Solar, telecom and standby-power operators need stored energy that can stand unattended in a rack and never be topped up. They want a sealed 2-volt lead-acid cell with tubular positive plates and gelled acid, joined in series by insulated cables. A technician reads its voltage, cleans it and checks its bolts, but never opens it.

The cell stands upright in a restraining steel rack, beside others like it. Overcharge produces gas. The surplus must escape before the case is overloaded, air must not get back in, and a flame outside must not reach the gas inside. Plates may lengthen with age, and this must not break the case or its seals.

The maker moulds plastics and casts metals. It stocks neither lead nor lead oxide, so its first sets must prove tools, fit and assembly. Working plates follow where lead can be handled.

| Need | Target or limit |
|---|---|
| Yearly volume | 30,000 cells |
| Rack space per cell | 206 x 145 mm, the DIN 40742 cell size |
| Height over everything | at most 750 mm |
| Filled mass of a working cell | at most 50 kg |
| Capacity at the 10-hour rate | at least 500 Ah |
| Short peak current | 1,500 A for 5 s |
| Cable connections | two M8 threads, 108 mm apart, for lugs with 8.4 mm holes |
| Bolt torque | 10 N m |
| Gas release | opens between 10 and 25 kPa, closes above outside pressure |
| Flame outside the vent | must not pass inward |
| Surroundings | -10 to 50 °C |

---

**What the brief fixes**

The rack space fixes the plan size and the cables fix the terminals. Plate count, plate height and the way the plates are carried remain open. Three loads matter most: up to 25 kPa of gas on flat plastic walls, 1,500 A through the metal joints, and positive plates that lengthen over the years. I allow 10 mm for that growth.

**Plates in a 145 mm deep case**

1. **Six positives and seven negatives.** Each positive is a row of 19 tubes, 8.8 mm across and 450 mm long. With 3.6 mm negatives and 3.2 mm separators the stack is 116.4 mm thick. The tapered container is 122.1 mm deep inside at the plates' feet. Seven positives would need 135.2 mm and do not fit. Five would fit, but on the estimate below they give about 505 Ah, which leaves almost no margin.

2. **Capacity.** Each tube holds about 18.0 cm³ of filling, so 114 hold 2.06 litres. At about 3.95 kg/litre that is 8.1 kg of lead dioxide. One third of its theoretical 224 Ah/kg gives about 605 Ah.

3. **Separators larger than the plates.** They are 181.5 mm wide against 171 mm and stand 12 mm above the plates. A positive that has grown 10 mm still ends 2 mm below their top edge.

**Where the plates' weight and growth go**

4. **Plates stand on the floor.** Hanging them from the lid would let them grow downwards and allow fixed, potted poles. It would also hang roughly 30 kg on a 4.5 mm plastic lid and its glue for years. Four floor ribs, with their tops 20 mm above the base, carry the plates instead.

5. **Poles slide in the lid.** Growth now goes upwards, and a fixed pole would push the lid off. Each pole has a plastic collar turned parallel to 42.2 mm, in a bore that narrows from 43 to 42.5 mm. Two 3 mm O-rings seal it, squeezed 19 to 24% over the travel while the pole is centred. A 48 mm flange meets the lid's tube after 10 mm, before a ring can leave the bore.

6. **Room under the straps.** Each strap sits 24 mm above the plate tops. Under the negative strap this falls to 14 mm as the positives grow. The 12 mm above the separators takes a steel comb that backs and cools the welds.

**Current and bolt torque**

7. **Metal sections at 1,500 A.** The brass terminal insert has 264 mm² round its thread, or 5.7 A/mm². The welded post foot has 592 mm², or 2.5 A/mm². Seven negative lugs share about 630 mm², or 2.4 A/mm². The 114 spines, each 3.2 mm across, share 917 mm², or 1.6 A/mm².

8. **Torque path.** A 21 mm hexagon on the insert turns the post, and the post turns the strap. The strap's long edge then bears on a side shim. At 10 N m and a lever of about 55 mm the shim takes about 180 N.

**Case and gas release**

9. **Container and lid in flame-retardant ABS.** Container walls are 5.9 mm thick, with 0.5° of draft for the deep core. Both parts are moulded to 205.5 x 144.5 mm; at 206 x 145 mm they would outgrow the rack space by 0.5 mm at 50 °C. A tongue 15 mm high is glued into the lid's groove. At 25 kPa the lid lifts with about 650 N, under 0.1 MPa of shear over the tongue's outer face.

10. **A rubber cap as the valve.** A spring and disc on a 22 mm seat would need 5.7 N at 15 kPa, plus a spring that survives acid mist. An EPDM cap, 21 mm inside and stretched over the 22 mm seat, seals by itself. With a rubber modulus of 2.3 MPa, 5.3% stretch including draft, a 1.5 mm wall and an 11.25 mm radius, it grips at about 16 kPa. A porous ceramic disc above it is the flame barrier.

**Materials for the first sets**

11. **No lead in this shop.** The grids are zinc, the posts and straps casting brass, and the plate fillings concrete. These prove dies, fit and stacking. They store no charge, zinc does not survive the acid, and zinc lugs cannot be fusion-welded soundly to brass straps. In the first sets, epoxy therefore joins lugs and posts to the straps, so that assembly is proved too; the welds wait for lead. Working cells need lead alloys and lead oxide in the same shapes.

**Making 30,000 a year**

- Container, lid, valve body and valve cover: injection-moulded ABS. The coarse M27 x 3 vent thread is formed in the tool.
- Shims, top guard and bottom bars: injection-moulded polypropylene, drafted for release.
- Spine grids and negative grids: die cast. The spines are fed at mid-length, which halves the metal's run.
- Posts and straps: gravity cast. Straps have tapered slots; posts are cast round their inserts, then turned.
- Terminal inserts: turned from hexagon brass bar, with a blind M8 thread 18 mm deep.
- Collars: flame-retardant polypropylene moulded over the posts, red for positive and blue for negative. Sliding faces and ring grooves are turned, so no parting line crosses a seal.
- Separators: microporous PVC sheet, corrugated hot and trimmed.
- Valve cap: compression moulded. Flame disc: pressed and sintered.
- Bought: woven tube gauntlets and O-rings.

**Order of assembly**

1. Sleeve the spines, fill the tubes and press on the bottom bars. Paste the negative grids. Cure both.
2. Stack plates and separators, with a negative at each end.
3. Glue the lugs into the straps with epoxy, then the finished poles onto the straps, in a jig that sets pitch and height. Working cells are welded there instead, with the jig cooled.
4. Slide the top guard in under the straps and fit the pole O-rings.
5. Lower the group onto the floor ribs. Push in the packing shims, then the side shims. Test for shorts, in the first sets from lug to lug, because epoxy insulates.
6. Glue on the lid and test for leaks.
7. Fill working cells with gel through the neck and form the plates. The first sets must stay dry, because zinc in acid gives off hydrogen.
8. Screw in the assembled valve, charge working cells and check.

**Check against the brief**

The model below still lacks the stiffer case and the slightly smaller outline of container and lid, which hold up the moulds of both and of the shims that fit them.

| Target | Verdict |
|---|---|
| 30,000 a year | To be tested in a production run |
| 206 x 145 mm space | Missed under gas pressure: the estimated depth at half height is 146.5 mm at 25 kPa. Not shown at rest at 50 °C, where growth of 205.5 mm x 30 K x 80 x 10⁻⁶/K = 0.5 mm leaves nothing at the lid's edge for moulding tolerance, by which lid and container must be drawn smaller; at 15 kPa the estimate is 143.5 mm, to be tested. About 450 mm up, where the taper leaves less room, 15 kPa already gives about 141.5 + 4 = 145.5 mm, and 25 kPa about 141.5 + 4 x 25/15 = 148 mm. The container must be made stiff enough to stay within 145 mm at 25 kPa, with creep and heat to be tested. Still to be worked out are two long walls that together bulge about 3 mm there, or 1.5 mm each, instead of 6.7 mm and leave the plates their room |
| Height 750 mm | Met: 681 mm. The grown positive terminal reaches 680 mm, which leaves 70 mm for cable lug and bolt head |
| Mass 50 kg | Met on estimate: about 29 kg of plates, straps and poles, 11 kg of gel and 5 kg of plastics bring a working cell to about 45 kg in lead |
| 500 Ah | Missed by the first sets, which store no charge. About 605 Ah estimated with lead dioxide, to be tested |
| 1,500 A for 5 s | To be tested with lead welds |
| M8, 108 mm apart | Met: contact faces 19 mm across inside their chamfers, 7 mm proud of the collars |
| 10 N m | To be tested in lead |
| Opens at 10 to 25 kPa, then closes | To be tested: 11 to 19 kPa estimated over tolerances |
| Flame barrier | To be tested |
| -10 to 50 °C | To be tested. The 519 mm polypropylene packing shims grow about 2.3 mm over 30 K and lift the side shims, which have 4 mm free under the lid's lip |
| Never topped up | Not shown: the water lost through valve and walls over the cell's life must be worked out, then tested on float charge |
| Growth breaks neither case nor seals | Open: 10 mm of travel is drawn, but a pole off centre by 0.33 mm leaves a ring only about 8% squeeze on one side. Whether that stays gas-tight must be worked out, and the bore narrowed if not |
| Voltage, cleaning and bolts, unopened | Met: the contact faces stand 24 mm above the lid, open from above |

**Trade-offs I accept**

- The thick container walls limit bulging, but cool slowly and may show sink marks.
- The taper narrows the base. Standing free, the cell tips at an estimated 12°, so the rack must restrain it.
- The positive cable must follow up to 10 mm of rise. The buyer has still to be asked whether the string's cables can.
- The 10 mm growth allowance is a judgement that only ageing tests can confirm. If plates grow more, the flange pushes the lid up, and collar and bore must be lengthened, past 12 mm the separators too.

design.py (build123d, millimetres) builds the pieces and their assembly, and ends with product, the parts list, where each made piece names the folder of its shop programs. Its other words: bodies: what moves as one, the first standing still; joins: how the copies of a body hold; joints: a tree, each at 0 in the pose drawn; holds_by: the pair that keeps a setting, or hand, or load; stops: copies that meet at the end of a range; order: each copy with the way it comes from, and how far; show: about six seconds of the product at work; limbs: a latch, tab or flap that bends as part of its piece; yearly: how many are made in a year; spec: the ratings, loads, sizes and flows of such a product; tools: tool points with their payload; fills: oil, gas, sand, potting or vacuum in a vessel, not drawn.

FILE: design.py
"""2 V 600 Ah tubular gel cell, 6 OPzV 600."""
from math import radians, tan

from build123d import *


# Container and lid; the base sits on a rack for DIN 40742 cells
WIDTH, DEPTH, LID_TOP, HEIGHT = 205.5, 144.5, 646, 681  # 0.5 inside the rack space, for growth up to 50 °C
CORNER_R = 8
CASE_DRAFT = 0.5
RELIEF_W, RELIEF_H, RELIEF_SLOPE, RELIEF_R = 70, 3, 30, 10
LID_H, LID_EDGE_R = 21, 5
POLE_PITCH, BOSS_D, BOSS_H, BOSS_R = 108, 60, 2.5, 1.5
NECK_D, NECK_H, NECK_R = 41, 6.5, 2.5
DRAFT, SKIRT_DRAFT, EDGE, ROOT_R = 1, 0.5, 0.5, 0.8
WALL, INNER_R, LID_T, BOSS_CORE_D = 5.8, 2, 4.5, 54
DISH_D, DISH_H = 20, 1.5  # a dish in the relief's roof hides the sprue's scar
TONGUE_T, TONGUE_H, TONGUE_LEAD, SEAM_GAP = 2.5, 15, 0.8, 0.5  # epoxy fills the groove round the tongue
LIP_T, LIP_H, LIP_LEAD = 2.5, 24, 1.5  # the lip enters first and straightens a bowed wall
WEB_T, WEB_PITCH = 2.2, 36  # ribs under the lid
REST_TOP, REST_T, REST_PITCH, RESTS = 20, 2.6, 48, 4  # floor ribs that carry all plates
GLAND_D, GLAND_DEPTH, TUBE_WALL = 43, 26, 3  # bores in which the poles slide
MOUTH_D, MOUTH_L, MOUTH_ANGLE = 45.5, 5, 20  # lead-in for their O-rings
NECK_CORE_D, NECK_TUBE_D, NECK_DEPTH, RUN_OUT_D = 37, 34, 11, 27.4

# Plate group
POSITIVES, PLATE_W, GROWTH = 6, 171, 10  # the positives lengthen with age and push their pole up
LUG_W, LUG_X, LUG_PLAY, GRID_DRAFT = 25, 63, 0.15, 6
SPINES, SPINE_D, SPINE_PITCH = 19, 3.2, 9
BAR_H, BAR_T, SHOULDER_D, SHOULDER_H = 12, 5, 7.8, 6
BARB_D, BARB_L = 3.4, 1.5  # the spine's tip bites into the bottom bar
FIN_T, FIN_L, FIN_SPAN, FIN_DEPTHS = 1.5, 12, 7.7, (90, 180, 270, 360)
STUD_W, STUD_L, STUD_H, STUD_DEPTH, STUD_DRAFT = 3.6, 2.5, 3.5, 225, 3  # ramped gate pad, clear of the tube
TUBE_D, TUBE_BORE, TUBE_L = 8.8, 8, 450
FOOT_T, STUB_H, STUB_DRAFT, FUNNEL_D, FUNNEL_DRAFT, SPINE_GRIP = 3, 7, 3, 4.2, 8, 0.1
NEG_T, FRAME_W, COLUMNS, ROWS, RIB_T, WIRE_T, TOE_W, TOE_H = 3.6, 4, 8, 20, 3, 2.4, 18, 5
SEP_W, SEP_ABOVE, SEP_T, SEP_SHEET, WAVE = 181.5, 12, 3.2, 0.8, 1.5 * SPINE_PITCH
GUARD_W, GUARD_L, GUARD_T, GUARD_HOLE, GUARD_PITCH = 100, 115, 2, 8, 13
END_PLAY, GUARD_PLAY, GUARD_RIB_PITCH = 0.1, 0.8, 84
SHIM_T, SHIM_PLAY, SHIM_RIB, SHIM_PITCH = 2, 0.3, 1.5, 28
SIDE_SHIM_W, SIDE_SHIM_H, LEDGE_W, LEDGE_L = 131.5, 220, 126, 6
LIP_ROOM = 4  # over the side shims, so that long or warm shims stay clear of the lid's lip
STRAP_W, STRAP_T, STRAP_R, STRAP_DRAFT = 55, 10, 3, 2
COMB_ROOM = 12  # over the separators, for the steel comb that backs and cools the welds

# Terminals; ISO metric M8 with a flat face for an M8 cable lug
INSERT_D, INSERT_TOP, BOLT_D, BOLT_PITCH = 20, 24, 8, 1.25
INSERT_L, HEX_AF, HEX_L, LOCK_D, LOCK_W = 38, 21, 19, 16, 3
TAP_DRILL, TAP_DEPTH, DRILL_DEPTH, SHOULDER_R = 6.8, 18, 23, 0.4
POST_D, POST_TOP, NOSE_D, NOSE_H, STEM_D, WELD_BEVEL = 35.5, 8, 26, 4.5, 29, 6
KEY_D, KEY_W, KEY_DEPTHS = 31.5, 3, (-3, 4, 11, 18, 25)  # grooves that key the collar and lengthen the leak path
RING_BORE, RING_CORD, RING_DEPTHS, GROOVE_D, GROOVE_W = 37.5, 3, (11, 18), 38, 4
COLLAR_D, COLLAR_H, STEP_D, STEP_H, BEAD_D, BEAD_H = 42, 9, 33, 4.5, 24, 1
COLLAR_R, STEP_R = 2, 1
SLIDE_D = 42.2  # turned parallel, so that the rising collar cannot wedge in the bore's draft
FLANGE_D, FLANGE_T = 48, 3  # it meets the lid's tube before an O-ring can leave the bore

# Valve
VALVE_D, BODY_H, COVER_GAP = 40, 11.5, 0.5
PLUG_D, PLUG_PITCH, PLUG_L, PLUG_BORE = 27, 3, 17, 20  # M27 x 3 vent plug thread
GASKET_CORD, GASKET_SEAT_D, GASKET_SEAT_H = 2.5, 34, 2
DECK_T, CHAMBER_D, RIM_D, RIM_TOP, GLUE_GAP = 2.5, 30.5, 36, 20, 0.15
FLUTE_D, FLUTES = 2, 4  # they lead the gas down to the seam under the cover
SEAT_D, SEAT_BORE, SEAT_LEAD, SEAT_ANGLE = 22, 16, 7, 10
CAP_BORE, CAP_WALL, CAP_SKIRT, CROWN_T = 21, 1.5, 13, 2  # the stretched skirt opens at 15 kPa, 11 to 19 by tolerance
LIFT, FLARE = 0.7, 12  # how far gas lifts the cap and swings its skirt out
DISC_D, DISC_T = 35, 3
COVER_T, PIN_D, PIN_DEPTH, PIN_PITCH = 2, 4, 3.5, 18  # blind holes for a pin spanner

SEAM_Z = LID_TOP - LID_H
TUBE_TOP = REST_TOP + FOOT_T + TUBE_L
PLATE_TOP = TUBE_TOP + BAR_H
PLATE_H = PLATE_TOP - REST_TOP - TOE_H
SEP_Z = REST_TOP + END_PLAY
SEP_H = PLATE_TOP + SEP_ABOVE - REST_TOP
GUARD_Z = SEP_Z + SEP_H + END_PLAY
STRAP_Z = PLATE_TOP + SEP_ABOVE + COMB_ROOM
STRAP_TOP = STRAP_Z + STRAP_T
LUG_H = STRAP_TOP - PLATE_TOP
SHIM_Z = STRAP_TOP + 2 * GROWTH
SHIM_H = SHIM_Z - REST_TOP
SIDE_SHIM_X, SIDE_SHIM_Z = SEP_W / 2 + END_PLAY, LID_TOP - LIP_H - LIP_ROOM
POST_DEPTH = LID_TOP - STRAP_TOP
COLLAR_DEPTH = GLAND_DEPTH + GROWTH + FLANGE_T
SLIDE_L = BOSS_H + GLAND_DEPTH + GROWTH
SEAT_TOP = RIM_TOP - LIFT - CROWN_T
VALVE_Z = LID_TOP + NECK_H
COVER_Z = BODY_H + COVER_GAP
COVER_H = HEIGHT - VALVE_Z - COVER_Z
DRILL_TIP = DRILL_DEPTH + TAP_DRILL / 2 / tan(radians(118 / 2))
POLE_X = POLE_PITCH / 2
POLES = (-POLE_X, POLE_X)  # positive, negative
PLATE_PITCH = NEG_T + TUBE_D + 2 * SEP_T
STACK = POSITIVES * PLATE_PITCH + NEG_T
NEG_Y = [(i - POSITIVES / 2) * PLATE_PITCH for i in range(POSITIVES + 1)]
POS_Y = [y + PLATE_PITCH / 2 for y in NEG_Y[:-1]]
SPINE_X = [(i - (SPINES - 1) / 2) * SPINE_PITCH for i in range(SPINES)]
GUARD_HOLES = [(at.position.X, at.position.Y) for at in GridLocations(GUARD_PITCH, GUARD_PITCH, 6, 8)]
LOCK_Z = [-INSERT_L + HEX_L / 2 + side * (LOCK_W + 0.5) for side in (-1, 1)]
CUT = Mode.SUBTRACT
ON_BASE, ON_EDGE = (Align.CENTER, Align.CENTER, Align.MIN), (Align.CENTER, Align.MIN)


def drum(d, z, h, mode=Mode.ADD, draft=DRAFT):
    """A round boss or hole, d across at height z, that narrows by its draft over h (down if negative)."""
    with Locations(Location((0, 0, z), (180 if h < 0 else 0, 0, 0))):
        if draft:
            Cone(d / 2, d / 2 - abs(h) * tan(radians(draft)), abs(h), align=ON_BASE, mode=mode)
        else:
            Cylinder(d / 2, abs(h), align=ON_BASE, mode=mode)


def level(part, z):
    """The edges that lie at height z."""
    return part.edges().filter_by(Plane.XY).filter_by_position(Axis.Z, z - 0.01, z + 0.01)


def rims(part, d, z):
    """The round edges at height z that are about d across."""
    return level(part, z).filter_by(GeomType.CIRCLE).filter_by(lambda edge: abs(2 * edge.radius - d) < 0.9)


def footprint(inset, z):
    """The outline of the case, drawn in by inset."""
    with BuildSketch(Plane.XY.offset(z)) as outline:
        RectangleRounded(WIDTH - 2 * inset, DEPTH - 2 * inset, max(CORNER_R - inset, INNER_R))
    return outline.sketch


def case_form(inset, top):
    """The container's tapered outside, or with an inset its inside."""
    with BuildPart() as form:
        with BuildSketch(Plane((0, 0, top), x_dir=(1, 0, 0), z_dir=(0, 0, -1))):
            Rectangle(WIDTH - 2 * inset, DEPTH - 2 * inset)
        extrude(amount=top - inset, taper=CASE_DRAFT)
        with BuildSketch(Plane.XZ), Locations((0, inset)):
            Trapezoid(RELIEF_W + inset / 2, RELIEF_H, RELIEF_SLOPE, align=ON_EDGE)
        extrude(amount=DEPTH, both=True, mode=CUT)
        fillet(form.edges().filter_by(Axis.Y).filter_by_position(Axis.X, -RELIEF_W, RELIEF_W), RELIEF_R)
        sides = form.faces().filter_by(lambda face: abs(face.normal_at().Z) < 0.1)
        fillet(sides.edges().filter_by_position(Axis.Z, -1, top - 1), CORNER_R - inset)
    return form.part


def make_container():
    outside, inside = case_form(0, SEAM_Z), case_form(WALL, SEAM_Z + TONGUE_H)
    with BuildPart() as room:
        add(inside)
        with BuildSketch(Plane.XZ), Locations((0, WALL)), GridLocations(REST_PITCH, 0, RESTS, 1):
            Trapezoid(REST_T, REST_TOP - WALL, 90 - DRAFT, align=ON_EDGE)
            Trapezoid(REST_T + ROOT_R, ROOT_R, 45, align=ON_EDGE)
        extrude(amount=DEPTH, both=True, mode=CUT)
    with BuildPart() as container:
        add(outside)
        drum(DISH_D, RELIEF_H, DISH_H, CUT, 90 - RELIEF_SLOPE)
        extrude(footprint(WALL - TONGUE_T, SEAM_Z), TONGUE_H, taper=SKIRT_DRAFT)
        add(room.part, mode=CUT)
        chamfer(level(container, SEAM_Z + TONGUE_H), TONGUE_LEAD)
    return container.part


def make_lid():
    """The top face is z = 0."""
    with BuildPart() as lid:
        extrude(footprint(0, -LID_H), LID_H, taper=SKIRT_DRAFT)
        fillet(lid.edges().group_by(Axis.Z)[-1], LID_EDGE_R)
        chamfer(level(lid, -LID_H), EDGE)
        # Skirt, glue groove and inner lip
        lip = WALL + SEAM_GAP + LIP_H * tan(radians(SKIRT_DRAFT))
        extrude(footprint(WALL - TONGUE_T - SEAM_GAP, -LID_H), LID_H - LID_T, taper=SKIRT_DRAFT, mode=CUT)
        extrude(footprint(lip, -LIP_H), LIP_H - LID_T, taper=-SKIRT_DRAFT)
        chamfer(level(lid, -LIP_H), LIP_LEAD)
        extrude(footprint(lip + LIP_T, -LIP_H), LIP_H - LID_T, taper=SKIRT_DRAFT, mode=CUT)
        fillet(level(lid, -LID_T), ROOT_R)
        # Cored bosses, each over a tube that two ribs tie to the lip
        with GridLocations(POLE_PITCH, 0, 2, 1):
            drum(BOSS_D, 0, BOSS_H)
            drum(BOSS_CORE_D, -LID_T, BOSS_H, CUT)
            drum(GLAND_D + 2 * TUBE_WALL, 0, -GLAND_DEPTH, draft=SKIRT_DRAFT)
        fillet(level(lid, BOSS_H - LID_T), ROOT_R)
        with BuildSketch(Plane.XY.offset(-LID_H)), GridLocations(POLE_PITCH, 0, 2, 1), GridLocations(WEB_PITCH, 0, 2, 1):
            Rectangle(WEB_T, DEPTH - 2 * lip - LIP_T)
        extrude(amount=LID_H - 1, taper=-SKIRT_DRAFT)
        with GridLocations(POLE_PITCH, 0, 2, 1):
            drum(GLAND_D, -GLAND_DEPTH, GLAND_DEPTH + BOSS_H, CUT, SKIRT_DRAFT)
            drum(MOUTH_D, -GLAND_DEPTH, MOUTH_L, CUT, MOUTH_ANGLE)
        # Threaded filling neck, cored from below
        drum(NECK_D, 0, NECK_H)
        drum(NECK_CORE_D, -LID_T, NECK_H, CUT)
        drum(NECK_TUBE_D, NECK_H - LID_T, LID_T - NECK_H - NECK_DEPTH)
        drum(PLUG_D, NECK_H, -NECK_H - NECK_DEPTH, CUT, 0)
        drum(RUN_OUT_D, NECK_H, -GASKET_SEAT_H - PLUG_PITCH, CUT)
        drum(GASKET_SEAT_D, NECK_H, -GASKET_SEAT_H, CUT)
        fillet(rims(lid, NECK_D, 0), NECK_R)
        fillet(rims(lid, BOSS_D, BOSS_H), BOSS_R)
        fillet(rims(lid, NECK_D, NECK_H), EDGE)
        fillet(rims(lid, NECK_CORE_D, -LID_T), ROOT_R)
    return lid.part


def plate_blank(height, thickness, lug_x, toes=False):
    """A slab that hangs from z = 0 with its lug above, drafted both ways from the middle plane."""
    with BuildPart() as blank:
        with BuildSketch(Plane.XZ) as outline:
            Rectangle(PLATE_W, height, align=(Align.CENTER, Align.MAX))
            with Locations((lug_x, LUG_H / 2)):
                Rectangle(LUG_W, LUG_H)
            if toes:
                with Locations((0, -height - TOE_H / 2)), GridLocations(REST_PITCH, 0, RESTS, 1):
                    Rectangle(TOE_W, TOE_H)
            fillet(outline.vertices(), FRAME_W / 2)
        extrude(amount=thickness / 2, taper=GRID_DRAFT)
        mirror(about=Plane.XZ)
    return blank.part


def spine(span=FIN_SPAN):
    """One spine: a shoulder that plugs the tube, crossed centring fins and a barbed tip."""
    r, shoulder, tip = SPINE_D / 2, SHOULDER_D / 2, -TUBE_L
    with BuildPart() as rod:
        with BuildSketch(Plane.XZ):
            Polygon((0, tip), (r - EDGE, tip), (BARB_D / 2, tip + BARB_L), (r, tip + BARB_L), (r, -2 * SHOULDER_H),
                    (shoulder, -SHOULDER_H), (shoulder, 1), (r, SHOULDER_H), (0, SHOULDER_H), align=None)
        revolve(axis=Axis.Z)
        for depth, plane in zip(FIN_DEPTHS, (Plane.XZ, Plane.YZ, Plane.XZ, Plane.YZ)):
            with BuildSketch(plane) as fin:
                with Locations((0, -depth)):
                    Rectangle(span, FIN_L)
                chamfer(fin.vertices(), shoulder - 1)
            extrude(amount=FIN_T / 2, both=True)
        for y, length in ((0, FIN_L), (STUD_H, STUD_L)):
            with BuildSketch(Plane.XZ.offset(-y)), Locations((0, -STUD_DEPTH)):
                Rectangle(STUD_W - 2 * (STUD_H - y) * tan(radians(STUD_DRAFT)), length)
        loft()
    return rod.part


def make_spine_grid():
    """Like the cloth and the filling of a positive plate, it has z = 0 at the top of the tubes."""
    bar, rod = plate_blank(BAR_H, BAR_T, -LUG_X), spine()
    with BuildPart() as grid:
        with Locations((0, 0, BAR_H)):
            add(bar)
        with GridLocations(SPINE_PITCH, 0, SPINES, 1):
            add(rod)
    return grid.part


def make_gauntlet_cloth():
    """A row of tubes, woven as one piece and then set on rods with resin."""
    with BuildPart() as cloth:
        with BuildSketch():
            Rectangle(PLATE_W, TUBE_D - TUBE_BORE)
            with GridLocations(SPINE_PITCH, 0, SPINES, 1):
                Circle(TUBE_D / 2)
                Circle(TUBE_BORE / 2, mode=CUT)
        extrude(amount=-TUBE_L)
    return cloth.part


def make_positive_filling():
    """The active material in one tube; the fins' tips stay bare."""
    rod = spine(TUBE_BORE + 0.2)
    with BuildPart() as column:
        drum(TUBE_BORE, -SHOULDER_H - 1, SHOULDER_H + 1 + STUB_H - TUBE_L, draft=0)
        add(rod, mode=CUT)
    return column.part


def make_bottom_bar():
    """The tubes stand on z = 0; each hollow stub plugs one and grips its spine. The ends centre the plate in the case."""
    with BuildPart() as bar:
        with BuildSketch(Plane.XY.offset(-FOOT_T)):
            SlotOverall(SEP_W, TUBE_D)
        extrude(amount=FOOT_T, taper=DRAFT)
        with GridLocations(SPINE_PITCH, 0, SPINES, 1):
            drum(SHOULDER_D, 0, STUB_H, draft=STUB_DRAFT)
            drum(SPINE_D - SPINE_GRIP, 0, STUB_H, CUT, 0)
            drum(FUNNEL_D, STUB_H, -STUB_H, CUT, FUNNEL_DRAFT)
    return bar.part


def window():
    """The room inside a negative grid's frame."""
    with BuildPart() as room:
        with BuildSketch(Plane.XZ.offset(-NEG_T / 2)), Locations((0, -BAR_H)):
            Rectangle(PLATE_W - 2 * FRAME_W, PLATE_H - BAR_H - FRAME_W, align=(Align.CENTER, Align.MAX))
        extrude(amount=NEG_T / 2, taper=GRID_DRAFT)
        mirror(about=Plane.XZ)
    return room.part


def lattice():
    """Six-sided upright ribs and diamond cross wires, which lie below the paste's surface."""
    span, drop = PLATE_W - FRAME_W, PLATE_H - BAR_H
    with BuildPart() as wires:
        with BuildSketch(Plane.XY.offset(-FRAME_W / 2)), GridLocations(span / COLUMNS, 0, COLUMNS - 1, 1):
            RegularPolygon(RIB_T / 2, 6, major_radius=False)
        extrude(amount=FRAME_W - PLATE_H)
        with BuildSketch(Plane.YZ.offset(-span / 2)), Locations((0, -BAR_H - drop / 2)):
            with GridLocations(0, drop / ROWS, 1, ROWS - 1):
                RegularPolygon(WIRE_T / 2, 4)
        extrude(amount=span)
    return wires.part


def make_negative_grid():
    """Like its paste, it has z = 0 at the top of the frame."""
    slab, room, wires = plate_blank(PLATE_H, NEG_T, LUG_X, toes=True), window(), lattice()
    with BuildPart() as grid:
        add(slab)
        add(room, mode=CUT)
        add(wires)
    return grid.part


def make_negative_paste():
    room, wires = window(), lattice()
    with BuildPart() as paste:
        add(room)
        add(wires, mode=CUT)
    return paste.part


def corrugation(width):
    """The separator's section, with a crest at x = 0."""
    rise, reach = (SEP_T - SEP_SHEET) / 2, int(width / WAVE) + 1
    with BuildSketch() as section:
        with BuildLine():
            for i in range(-reach, reach + 1):
                SagittaArc(((2 * i - 1) * WAVE / 4, 0), ((2 * i + 1) * WAVE / 4, 0), -rise if i % 2 else rise)
        trace(line_width=SEP_SHEET)
        Rectangle(width, 2 * SEP_T, mode=Mode.INTERSECT)
    return section.sketch


def make_separator():
    with BuildPart() as separator:
        extrude(corrugation(SEP_W), SEP_H, dir=(0, 0, 1))
    return separator.part


def wedge(width, height, top, gap, taper=0):
    """A sheet that hangs from z = 0, flat at y = 0, gap inside the case's outline; its ribs follow the container's taper."""
    thickness = gap - WALL - SHIM_PLAY - (SEAM_Z + TONGUE_H - top) * tan(radians(CASE_DRAFT))
    with BuildPart() as shim:
        with BuildSketch(Plane.XZ), Locations((0, -height / 2)):
            Trapezoid(width, height, 90 - taper, rotation=180)
        extrude(amount=SHIM_T, taper=DRAFT)
        with BuildSketch(Plane.XZ), Locations((0, -height / 2)), GridLocations(SHIM_PITCH, 0, int(width / SHIM_PITCH) + 1, 1):
            Rectangle(SHIM_RIB, height - 2 * SHIM_T)
        extrude(amount=gap, taper=DRAFT)
        split(bisect_by=Plane.XZ.offset(thickness).rotated((CASE_DRAFT, 0, 0)), keep=Keep.BOTTOM)
    return shim.part


def make_packing_shim():
    """It stands on the floor ribs and backs the whole of an end plate."""
    return wedge(SEP_W, SHIM_H, SHIM_Z, (DEPTH - STACK) / 2)


def make_side_shim():
    """It hangs on the packing shims, holds the separators' edges in line and keeps a strap from turning with its bolt."""
    sheet = wedge(SIDE_SHIM_W, SIDE_SHIM_H, SIDE_SHIM_Z, WIDTH / 2 - SIDE_SHIM_X, CASE_DRAFT)
    with BuildPart() as shim:
        add(sheet)
        with BuildSketch(Plane.XZ.reverse()), Locations((0, SIDE_SHIM_Z - SHIM_Z - SHIM_T / 2)):
            Rectangle(LEDGE_W, SHIM_T)
        extrude(amount=LEDGE_L, taper=DRAFT)
    return shim.part


def make_top_guard():
    """Its two ribs slide in under the straps, so it also holds the separators down."""
    with BuildPart() as guard:
        with BuildSketch():
            RectangleRounded(GUARD_W, GUARD_L, GUARD_HOLE / 2)
            with Locations(GUARD_HOLES):
                Circle(GUARD_HOLE / 2, mode=CUT)
        extrude(amount=GUARD_T)
        with BuildSketch(), GridLocations(GUARD_RIB_PITCH, 0, 2, 1):
            Rectangle(SHIM_RIB, GUARD_L - GUARD_HOLE)
        extrude(amount=STRAP_Z - GUARD_Z - GUARD_PLAY, taper=DRAFT)
    return guard.part


def insert_form():
    """The insert's outside; the contact face is z = 0."""
    with BuildPart() as form:
        drum(INSERT_D, 0, HEX_L - INSERT_L, draft=0)
        with BuildSketch(Plane.XY.offset(-INSERT_L)):
            RegularPolygon(HEX_AF / 2, 6, major_radius=False)
        extrude(amount=HEX_L)
        with BuildSketch(Plane.XZ), Locations([(LOCK_D / 2, z) for z in LOCK_Z]):
            Rectangle(HEX_AF, LOCK_W, align=(Align.MIN, Align.CENTER))
        revolve(axis=Axis.Z, mode=CUT)
        chamfer(rims(form, INSERT_D, 0), EDGE)
        fillet(rims(form, INSERT_D, HEX_L - INSERT_L), SHOULDER_R)
    return form.part


def make_terminal_insert():
    form = insert_form()
    with BuildPart() as insert:
        add(form)
        with BuildSketch(Plane.XZ):
            Polygon((0, 0), (0, -DRILL_TIP), (TAP_DRILL / 2, -DRILL_DEPTH), (TAP_DRILL / 2, 0), align=None)
        revolve(axis=Axis.Z, mode=CUT)
        drum(BOLT_D, 0, -TAP_DEPTH, CUT, 0)
        chamfer(rims(insert, BOLT_D, 0), EDGE)
    return insert.part


def post_form(stock=0):
    """The pillar as cast; z = 0 is level with the lid's top. The epoxy, or in lead the weld, fills the bevel at its foot."""
    with BuildPart() as form:
        drum(POST_D, -COLLAR_DEPTH, COLLAR_DEPTH + POST_TOP)
        drum(NOSE_D, POST_TOP, NOSE_H)
        drum(STEM_D, -COLLAR_DEPTH, COLLAR_DEPTH - POST_DEPTH - stock, draft=SKIRT_DRAFT)
        fillet(level(form, POST_TOP) + rims(form, STEM_D, -COLLAR_DEPTH), 1.5)
    return form.part


def make_post():
    form, insert = post_form(), insert_form()
    with BuildPart() as post:
        add(form)
        with BuildSketch(Plane.XZ), Locations([(KEY_D / 2, -depth) for depth in KEY_DEPTHS]):
            Rectangle(POST_D, KEY_W, align=(Align.MIN, Align.CENTER))
        revolve(axis=Axis.Z, mode=CUT)
        chamfer(level(post, -POST_DEPTH), WELD_BEVEL)
        with Locations((0, 0, INSERT_TOP)):
            add(insert, mode=CUT)
    return post.part


def strap(lugs, lug_t):
    """A bar on z = 0 with a tapered slot for each lug; the lugs end flush with its top and are glued, or in lead welded, from above."""
    flare = 2 * (LUG_PLAY + STRAP_T * tan(radians(STRAP_DRAFT)))
    with BuildPart() as bar:
        with BuildSketch():
            RectangleRounded(STRAP_W, STACK, STRAP_R)
        extrude(amount=STRAP_T, taper=STRAP_DRAFT)
        with BuildSketch(), GridLocations(0, PLATE_PITCH, 1, lugs):
            RectangleRounded(LUG_W + flare, lug_t + flare, ROOT_R)
        extrude(amount=STRAP_T, taper=STRAP_DRAFT, mode=CUT)
    return bar.part


def make_positive_strap():
    return strap(len(POS_Y), BAR_T)


def make_negative_strap():
    return strap(len(NEG_Y), NEG_T)


def collar_form():
    """The sliding sleeve as moulded over post and insert; z = 0 is level with the lid's top."""
    post, shoulder = make_post(), BOSS_H + COLLAR_H
    with BuildPart() as form:
        drum(COLLAR_D, shoulder, -shoulder - COLLAR_DEPTH, draft=-SKIRT_DRAFT)
        drum(FLANGE_D, -COLLAR_DEPTH, FLANGE_T)
        drum(STEP_D, shoulder, STEP_H)
        drum(BEAD_D, shoulder + STEP_H, BEAD_H, draft=30)
        fillet(rims(form, COLLAR_D, shoulder), COLLAR_R)
        fillet(rims(form, STEP_D, shoulder + STEP_H), STEP_R)
        drum(INSERT_D, 0, INSERT_TOP, CUT, 0)
        drum(NOSE_D, POST_TOP, -COLLAR_DEPTH, CUT, 0)
        add(post, mode=CUT)
    return form.part


def make_collar():
    form = collar_form()
    with BuildPart() as collar:
        add(form)
        with BuildSketch(Plane.XZ), Locations((SLIDE_D / 2, BOSS_H)):
            Rectangle(COLLAR_D, SLIDE_L, align=(Align.MIN, Align.MAX))
        revolve(axis=Axis.Z, mode=CUT)
        with BuildSketch(Plane.XZ), Locations([(GROOVE_D / 2, -depth) for depth in RING_DEPTHS]):
            Rectangle(COLLAR_D, GROOVE_W, align=(Align.MIN, Align.CENTER))
        revolve(axis=Axis.Z, mode=CUT)
    return collar.part


def make_valve_body():
    """Its shoulder seats on the neck at z = 0."""
    with BuildPart() as body:
        drum(VALVE_D, 0, BODY_H)
        drum(RIM_D, BODY_H, RIM_TOP - BODY_H)
        drum(PLUG_D, 0, -PLUG_L, draft=0)
        drum(CHAMBER_D, DECK_T, RIM_TOP, CUT, -DRAFT)
        drum(SEAT_D, SEAT_TOP - SEAT_LEAD, DECK_T + SEAT_LEAD - SEAT_TOP, draft=-SKIRT_DRAFT)
        drum(SEAT_D, SEAT_TOP - SEAT_LEAD, SEAT_LEAD, draft=SEAT_ANGLE)
        drum(PLUG_BORE, -PLUG_L, PLUG_L, CUT)
        drum(SEAT_BORE, SEAT_TOP, -SEAT_TOP, CUT)
        fillet(rims(body, CHAMBER_D, DECK_T) + rims(body, PLUG_BORE, 0), ROOT_R)
        chamfer(rims(body, PLUG_D, -PLUG_L), PLUG_PITCH / 2)
        chamfer(rims(body, VALVE_D, BODY_H) + rims(body, RIM_D, RIM_TOP), EDGE)
        with PolarLocations(RIM_D / 2, FLUTES, 45):
            drum(FLUTE_D, RIM_TOP, BODY_H - RIM_TOP, CUT)
    return body.part


def make_valve_cap():
    """50 Shore A, drawn at its free size. The crown lies on the seat at z = 0; the skirt seals by its own stretch."""
    with BuildPart() as cap:
        drum(CAP_BORE + 2 * CAP_WALL, -CAP_SKIRT, CAP_SKIRT + CROWN_T, draft=SKIRT_DRAFT)
        fillet(cap.edges().group_by(Axis.Z)[-1], CAP_WALL)
        drum(CAP_BORE, -CAP_SKIRT, CAP_SKIRT, CUT, SKIRT_DRAFT)
    return cap.part


def make_flame_arrestor():
    with BuildPart() as disc:
        Cylinder(DISC_D / 2, DISC_T, align=ON_BASE)
        chamfer(disc.edges().filter_by(GeomType.CIRCLE), EDGE / 2)
    return disc.part


def make_valve_cover():
    """Its edge is z = 0. It seats on the arrestor by a notched ring under its top, and is bonded round the body's rim."""
    ceiling = COVER_H - COVER_T
    ring_h = ceiling + COVER_Z - RIM_TOP - DISC_T
    with BuildPart() as cover:
        drum(VALVE_D, 0, COVER_H)
        drum(RIM_D + 2 * GLUE_GAP, 0, ceiling, CUT)
        drum(CHAMBER_D, ceiling, -ring_h)
        drum(CHAMBER_D - 2 * CAP_WALL, ceiling - ring_h, ring_h, CUT)
        with PolarLocations((CHAMBER_D - CAP_WALL) / 2, FLUTES, 45):
            drum(PIN_D, ceiling - ring_h, ring_h, CUT)
        with GridLocations(PIN_PITCH, 0, 2, 1):
            drum(PIN_D + 2 * CAP_WALL, COVER_H, -PIN_DEPTH - CAP_WALL)
            drum(PIN_D, COVER_H, -PIN_DEPTH, CUT)
        fillet(rims(cover, RIM_D, ceiling), EDGE)
        fillet(rims(cover, VALVE_D, COVER_H), EDGE)
    return cover.part


def make_o_ring(bore, cord):
    with BuildPart() as ring:
        Torus((bore + cord) / 2, cord / 2)
    return ring.part


if __name__ == "__main__":
    spine_grid, cloth, filling, bottom_bar = make_spine_grid(), make_gauntlet_cloth(), make_positive_filling(), make_bottom_bar()
    negative_grid, paste, separator = make_negative_grid(), make_negative_paste(), make_separator()
    post, insert, collar = make_post(), make_terminal_insert(), make_collar()
    post_ring, shim, side_shim = make_o_ring(RING_BORE, RING_CORD), make_packing_shim(), make_side_shim()
    beside_tubes = Location((0, -(TUBE_D + SEP_T) / 2, 0))
    assembly = Compound(children=[
        Location((0, 0, 0)) * make_container(),  # Container-1
        Location((0, 0, LID_TOP)) * make_lid(),  # Lid-1
        *[Location((0, y, TUBE_TOP)) * spine_grid for y in POS_Y],  # Spine grid
        *[Location((0, y, TUBE_TOP)) * cloth for y in POS_Y],  # Gauntlet cloth
        *[Location((x, y, TUBE_TOP)) * filling for y in POS_Y for x in SPINE_X],  # Positive filling
        *[Location((0, y, TUBE_TOP - TUBE_L)) * bottom_bar for y in POS_Y],  # Bottom bar
        *[Location((0, y, PLATE_TOP)) * negative_grid for y in NEG_Y],  # Negative grid
        *[Location((0, y, PLATE_TOP)) * paste for y in NEG_Y],  # Negative paste
        *[Location((0, y, SEP_Z), turn) * beside_tubes * separator for y in POS_Y for turn in (0, 180)],  # Separator
        *[Location((0, side * STACK / 2, SHIM_Z), turn) * shim for side, turn in ((-1, 0), (1, 180))],  # Packing shim
        *[Location((side * SIDE_SHIM_X, 0, SIDE_SHIM_Z), side * 90) * side_shim for side in (-1, 1)],  # Side shim
        Location((0, 0, GUARD_Z)) * make_top_guard(),  # Top guard-1
        Location((-LUG_X, 0, STRAP_Z)) * make_positive_strap(),  # Positive strap-1
        Location((LUG_X, 0, STRAP_Z)) * make_negative_strap(),  # Negative strap-1
        *[Location((x, 0, LID_TOP)) * post for x in POLES],  # Post
        *[Location((x, 0, LID_TOP + INSERT_TOP)) * insert for x in POLES],  # Terminal insert
        *[Location((x, 0, LID_TOP - depth)) * post_ring for x in POLES for depth in RING_DEPTHS],  # Post O-ring
        Location((-POLE_X, 0, LID_TOP)) * collar,  # Red collar-1
        Location((POLE_X, 0, LID_TOP)) * collar,  # Blue collar-1
        Location((0, 0, VALVE_Z - GASKET_SEAT_H / 2)) * make_o_ring(PLUG_D, GASKET_CORD),  # Valve O-ring-1
        Location((0, 0, VALVE_Z)) * make_valve_body(),  # Valve body-1
        Location((0, 0, VALVE_Z + SEAT_TOP)) * make_valve_cap(),  # Valve cap-1
        Location((0, 0, VALVE_Z + RIM_TOP)) * make_flame_arrestor(),  # Flame arrestor-1
        Location((0, 0, VALVE_Z + COVER_Z)) * make_valve_cover(),  # Valve cover-1
    ])

GRID_LEAD = "zinc"
POLE_LEAD = "brass CC754S"
OXIDE = "concrete"
CLOTH = "fabric"
POROUS = "PVC"
UP, DOWN, FRONT, BACK = [0, 0, 1], [0, 0, -1], [0, -1, 0], [0, 1, 0]
POS, NEG = range(1, POSITIVES + 1), range(1, POSITIVES + 2)
COLLARS = {1: "Red collar-1", 2: "Blue collar-1"}


def put(*copies, way=UP, travel=40):
    return {"put": list(copies), "from": way, "travel": travel}


def poured(*copies):
    return {"put": list(copies), "in_place": "poured"}


def columns(i):
    return [f"Positive filling-{(i - 1) * SPINES + k + 1}" for k in range(SPINES)]


def positive_plate(i):
    return [{"group": f"positive {i}", "steps": [
        {"put": [f"Spine grid-{i}"]},
        put(f"Gauntlet cloth-{i}", way=DOWN, travel=TUBE_L + 10),
        poured(*columns(i)), put(f"Bottom bar-{i}", way=DOWN)]}, put(f"@positive {i}", way=BACK)]


def negative_plate(i):
    return [{"group": f"negative {i}", "steps": [{"put": [f"Negative grid-{i}"]}, poured(f"Negative paste-{i}")]},
            put(f"@negative {i}", way=BACK)]


def pole(i):
    steps = [{"put": [f"Terminal insert-{i}"]}, put(f"Post-{i}", way=DOWN), put(COLLARS[i], travel=70)]
    return [{"group": f"pole {i}", "steps": steps}, put(f"@pole {i}")]


stacking = negative_plate(1)
for i in POS:
    stacking += [put(f"Separator-{2 * i - 1}", way=BACK), *positive_plate(i), put(f"Separator-{2 * i}", way=BACK), *negative_plate(i + 1)]

NECK_THREAD = {"male": False, "d": PLUG_D, "pitch": PLUG_PITCH, "from": [0, 0, NECK_H - GASKET_SEAT_H - PLUG_PITCH], "to": [0, 0, -NECK_DEPTH]}
PLUG_THREAD = {"male": True, "d": PLUG_D, "pitch": PLUG_PITCH, "from": [0, 0, -GASKET_SEAT_H], "to": [0, 0, -PLUG_L]}
BOLT_THREAD = {"male": False, "d": BOLT_D, "pitch": BOLT_PITCH, "from": [0, 0, 0], "to": [0, 0, -TAP_DEPTH]}

product = {
    "name": "2 V 600 Ah tubular gel lead-acid cell (OPzV)",
    "yearly": 30000,
    "pieces": {
        "Container": {"folder": "container", "material": "ABS V0", "finish": "#d1d4cd plastic"},
        "Lid": {"folder": "lid", "material": "ABS V0", "finish": "#d0d2c8 plastic", "threads": [NECK_THREAD]},
        "Spine grid": {"folder": "spine_grid", "material": GRID_LEAD, "finish": "lead"},
        "Gauntlet cloth": {"bought": f"woven battery gauntlet, {SPINES} tubes {TUBE_BORE} x {TUBE_L}", "material": CLOTH,
                           "finish": "white plastic"},
        "Positive filling": {"folder": "positive_filling", "material": OXIDE, "finish": "#4a3328 plastic"},
        "Bottom bar": {"folder": "bottom_bar", "material": "PP", "finish": "#e0c050 plastic"},
        "Negative grid": {"folder": "negative_grid", "material": GRID_LEAD, "finish": "lead"},
        "Negative paste": {"folder": "negative_paste", "material": OXIDE, "finish": "#6f7378 plastic"},
        "Separator": {"folder": "separator", "material": POROUS, "finish": "#c9bfa5 plastic"},
        "Packing shim": {"folder": "packing_shim", "material": "PP", "finish": "white plastic"},
        "Side shim": {"folder": "side_shim", "material": "PP", "finish": "white plastic"},
        "Top guard": {"folder": "top_guard", "material": "PP", "finish": "white plastic"},
        "Positive strap": {"folder": "positive_strap", "material": POLE_LEAD, "finish": "lead"},
        "Negative strap": {"folder": "negative_strap", "material": POLE_LEAD, "finish": "lead"},
        "Post": {"folder": "post", "material": POLE_LEAD, "finish": "lead"},
        "Terminal insert": {"folder": "terminal_insert", "material": "brass C360", "finish": "brass", "threads": [BOLT_THREAD]},
        "Post O-ring": {"bought": f"ORING {RING_BORE}x{RING_CORD}", "material": "rubber EPDM"},
        "Red collar": {"folder": "collar", "material": "PP V0", "finish": "#f0352b plastic"},
        "Blue collar": {"folder": "collar", "material": "PP V0", "finish": "#3d9ff5 plastic"},
        "Valve O-ring": {"bought": f"ORING {PLUG_D}x{GASKET_CORD}", "material": "rubber EPDM"},
        "Valve body": {"folder": "valve_body", "material": "ABS V0", "finish": "#cfd0cd plastic", "threads": [PLUG_THREAD]},
        "Valve cap": {"folder": "valve_cap", "material": "rubber EPDM", "finish": "black rubber"},
        "Flame arrestor": {"folder": "flame_arrestor", "material": "ceramic Al2O3", "finish": "white ceramic"},
        "Valve cover": {"folder": "valve_cover", "material": "ABS V0", "finish": "#cfcfcf plastic"},
    },
    "bodies": {"cell": ["Container-1"], "cap": ["Valve cap-1"]},
    "joins": [
        ["Lid-1", "Container-1", "glue"],
        *[[f"Bottom bar-{i}", f"Spine grid-{i}", "press"] for i in POS],  # fitted warm, over the barbs
        # The pastes take no adhesive: curing bonds them to their grids
        *[[column, f"Spine grid-{i}", "glue"] for i in POS for column in columns(i)],
        *[[f"Negative paste-{i}", f"Negative grid-{i}", "glue"] for i in NEG],
        # Epoxy joins the first sets, in a jig that sets the poles' pitch and height; in working cells lead is burned to lead
        *[["Positive strap-1", f"Spine grid-{i}", "glue"] for i in POS],
        *[["Negative strap-1", f"Negative grid-{i}", "glue"] for i in NEG],
        ["Positive strap-1", "Post-1", "glue"], ["Negative strap-1", "Post-2", "glue"],
        *[[f"Post-{i}", f"Terminal insert-{i}", "overmould"] for i in (1, 2)],
        *[[COLLARS[i], f"{core}-{i}", "overmould"] for i in (1, 2) for core in ("Post", "Terminal insert")],
        # All plates stand on the floor ribs, and the collars slide in the lid, which carries none of their weight
        *[[f"Negative grid-{i}", "Container-1", "rests"] for i in NEG],
        *[[f"Bottom bar-{i}", "Container-1", "rests"] for i in POS],
        ["Valve cover-1", "Valve body-1", "glue"],
    ],
    # Gas pushes the cap up to the arrestor, then lifts its skirt off the seat; suction on cooling draws it back
    "joints": [{"name": "vent", "type": "slide", "on": "cell", "moves": "cap", "at": [0, 0, VALVE_Z + SEAT_TOP],
                "axis": UP, "range": [0, LIFT], "holds_by": "load"}],
    "stops": [{"joint": "vent", "at": 0, "between": ["Valve cap-1", "Valve body-1"]},
              {"joint": "vent", "at": LIFT, "between": ["Valve cap-1", "Flame arrestor-1"]}],
    "limbs": [{"name": "skirt", "of": "Valve cap-1", "box": [[CAP_BORE / 3, -SEAT_D, -CAP_SKIRT - 1], [SEAT_D, SEAT_D, -EDGE]],
               "at": [CAP_BORE / 2, 0, VALVE_Z + SEAT_TOP - EDGE], "axis": FRONT, "range": [0, FLARE]}],
    "order": [
        {"put": ["Container-1"]},
        {"group": "plates", "steps": [*stacking, put("Positive strap-1", "Negative strap-1"), *pole(1), *pole(2),
                                      put("Top guard-1", way=BACK, travel=DEPTH),
                                      put(*[f"Post O-ring-{i}" for i in (1, 2, 3, 4)], travel=60)]},  # stretched over the collars
        put("@plates", travel=LID_TOP),
        put("Packing shim-1", "Packing shim-2", travel=LID_TOP),  # the corrugations give if the stack is thick
        put("Side shim-1", "Side shim-2", travel=2 * SIDE_SHIM_H),
        put("Lid-1", travel=60),
        # The valve is built upside down, so that the cover's bore centres the arrestor
        {"group": "valve", "steps": [{"put": ["Valve cover-1"]}, put("Flame arrestor-1", way=DOWN),
                                     {"group": "seat", "steps": [{"put": ["Valve body-1"]}, put("Valve cap-1")]},
                                     put("@seat", way=DOWN), put("Valve O-ring-1", way=DOWN)]},
        put("@valve"),
    ],
    "show": [{"move": move, "seconds": 1.5} for move in ({"vent": LIFT}, {"skirt": FLARE}, {"skirt": 0}, {"vent": 0})],
    # The gel stands 10 over the straps; about 3 more litres soak into the pores
    "fills": [{"in": "Container-1", "of": "sulfuric acid gel", "litres": 5.6}],
    "spec": {
        # Ratings of the cell in lead: 60 A for 10 h, 120 A on charge; the string's fuse clears faults
        "size": [WIDTH, DEPTH, HEIGHT], "grams": 44100, "volts": 2, "amps": 120, "ka": 3.1, "watts_lost": 9, "cooling": "AN",
        "celsius": [-20, 55],
        "mates": [["Terminal insert-1", "M8"], ["Terminal insert-2", "M8"]],
        # The bolts belong to the string's cables; the cell is lifted in a sling
        "swap": {"pull": UP, "grip": "Container-1", "release": "terminal bolts", "live": False, "tools": True},
        "loads": [{"in": "Container-1", "bar": 0.25}, *[{"on": f"Terminal insert-{i}", "newtons": 200, "way": BACK} for i in (1, 2)]],
        "flows": [{"of": "hydrogen and oxygen", "bar": 0.15, "in": [0, 0, VALVE_Z - PLUG_L + 2],
                   "out": [CHAMBER_D / 2 - 1, 0, VALVE_Z + RIM_TOP - 2], "open": {"vent": LIFT, "skirt": FLARE}, "shut": {"vent": 0}}],
    },
}
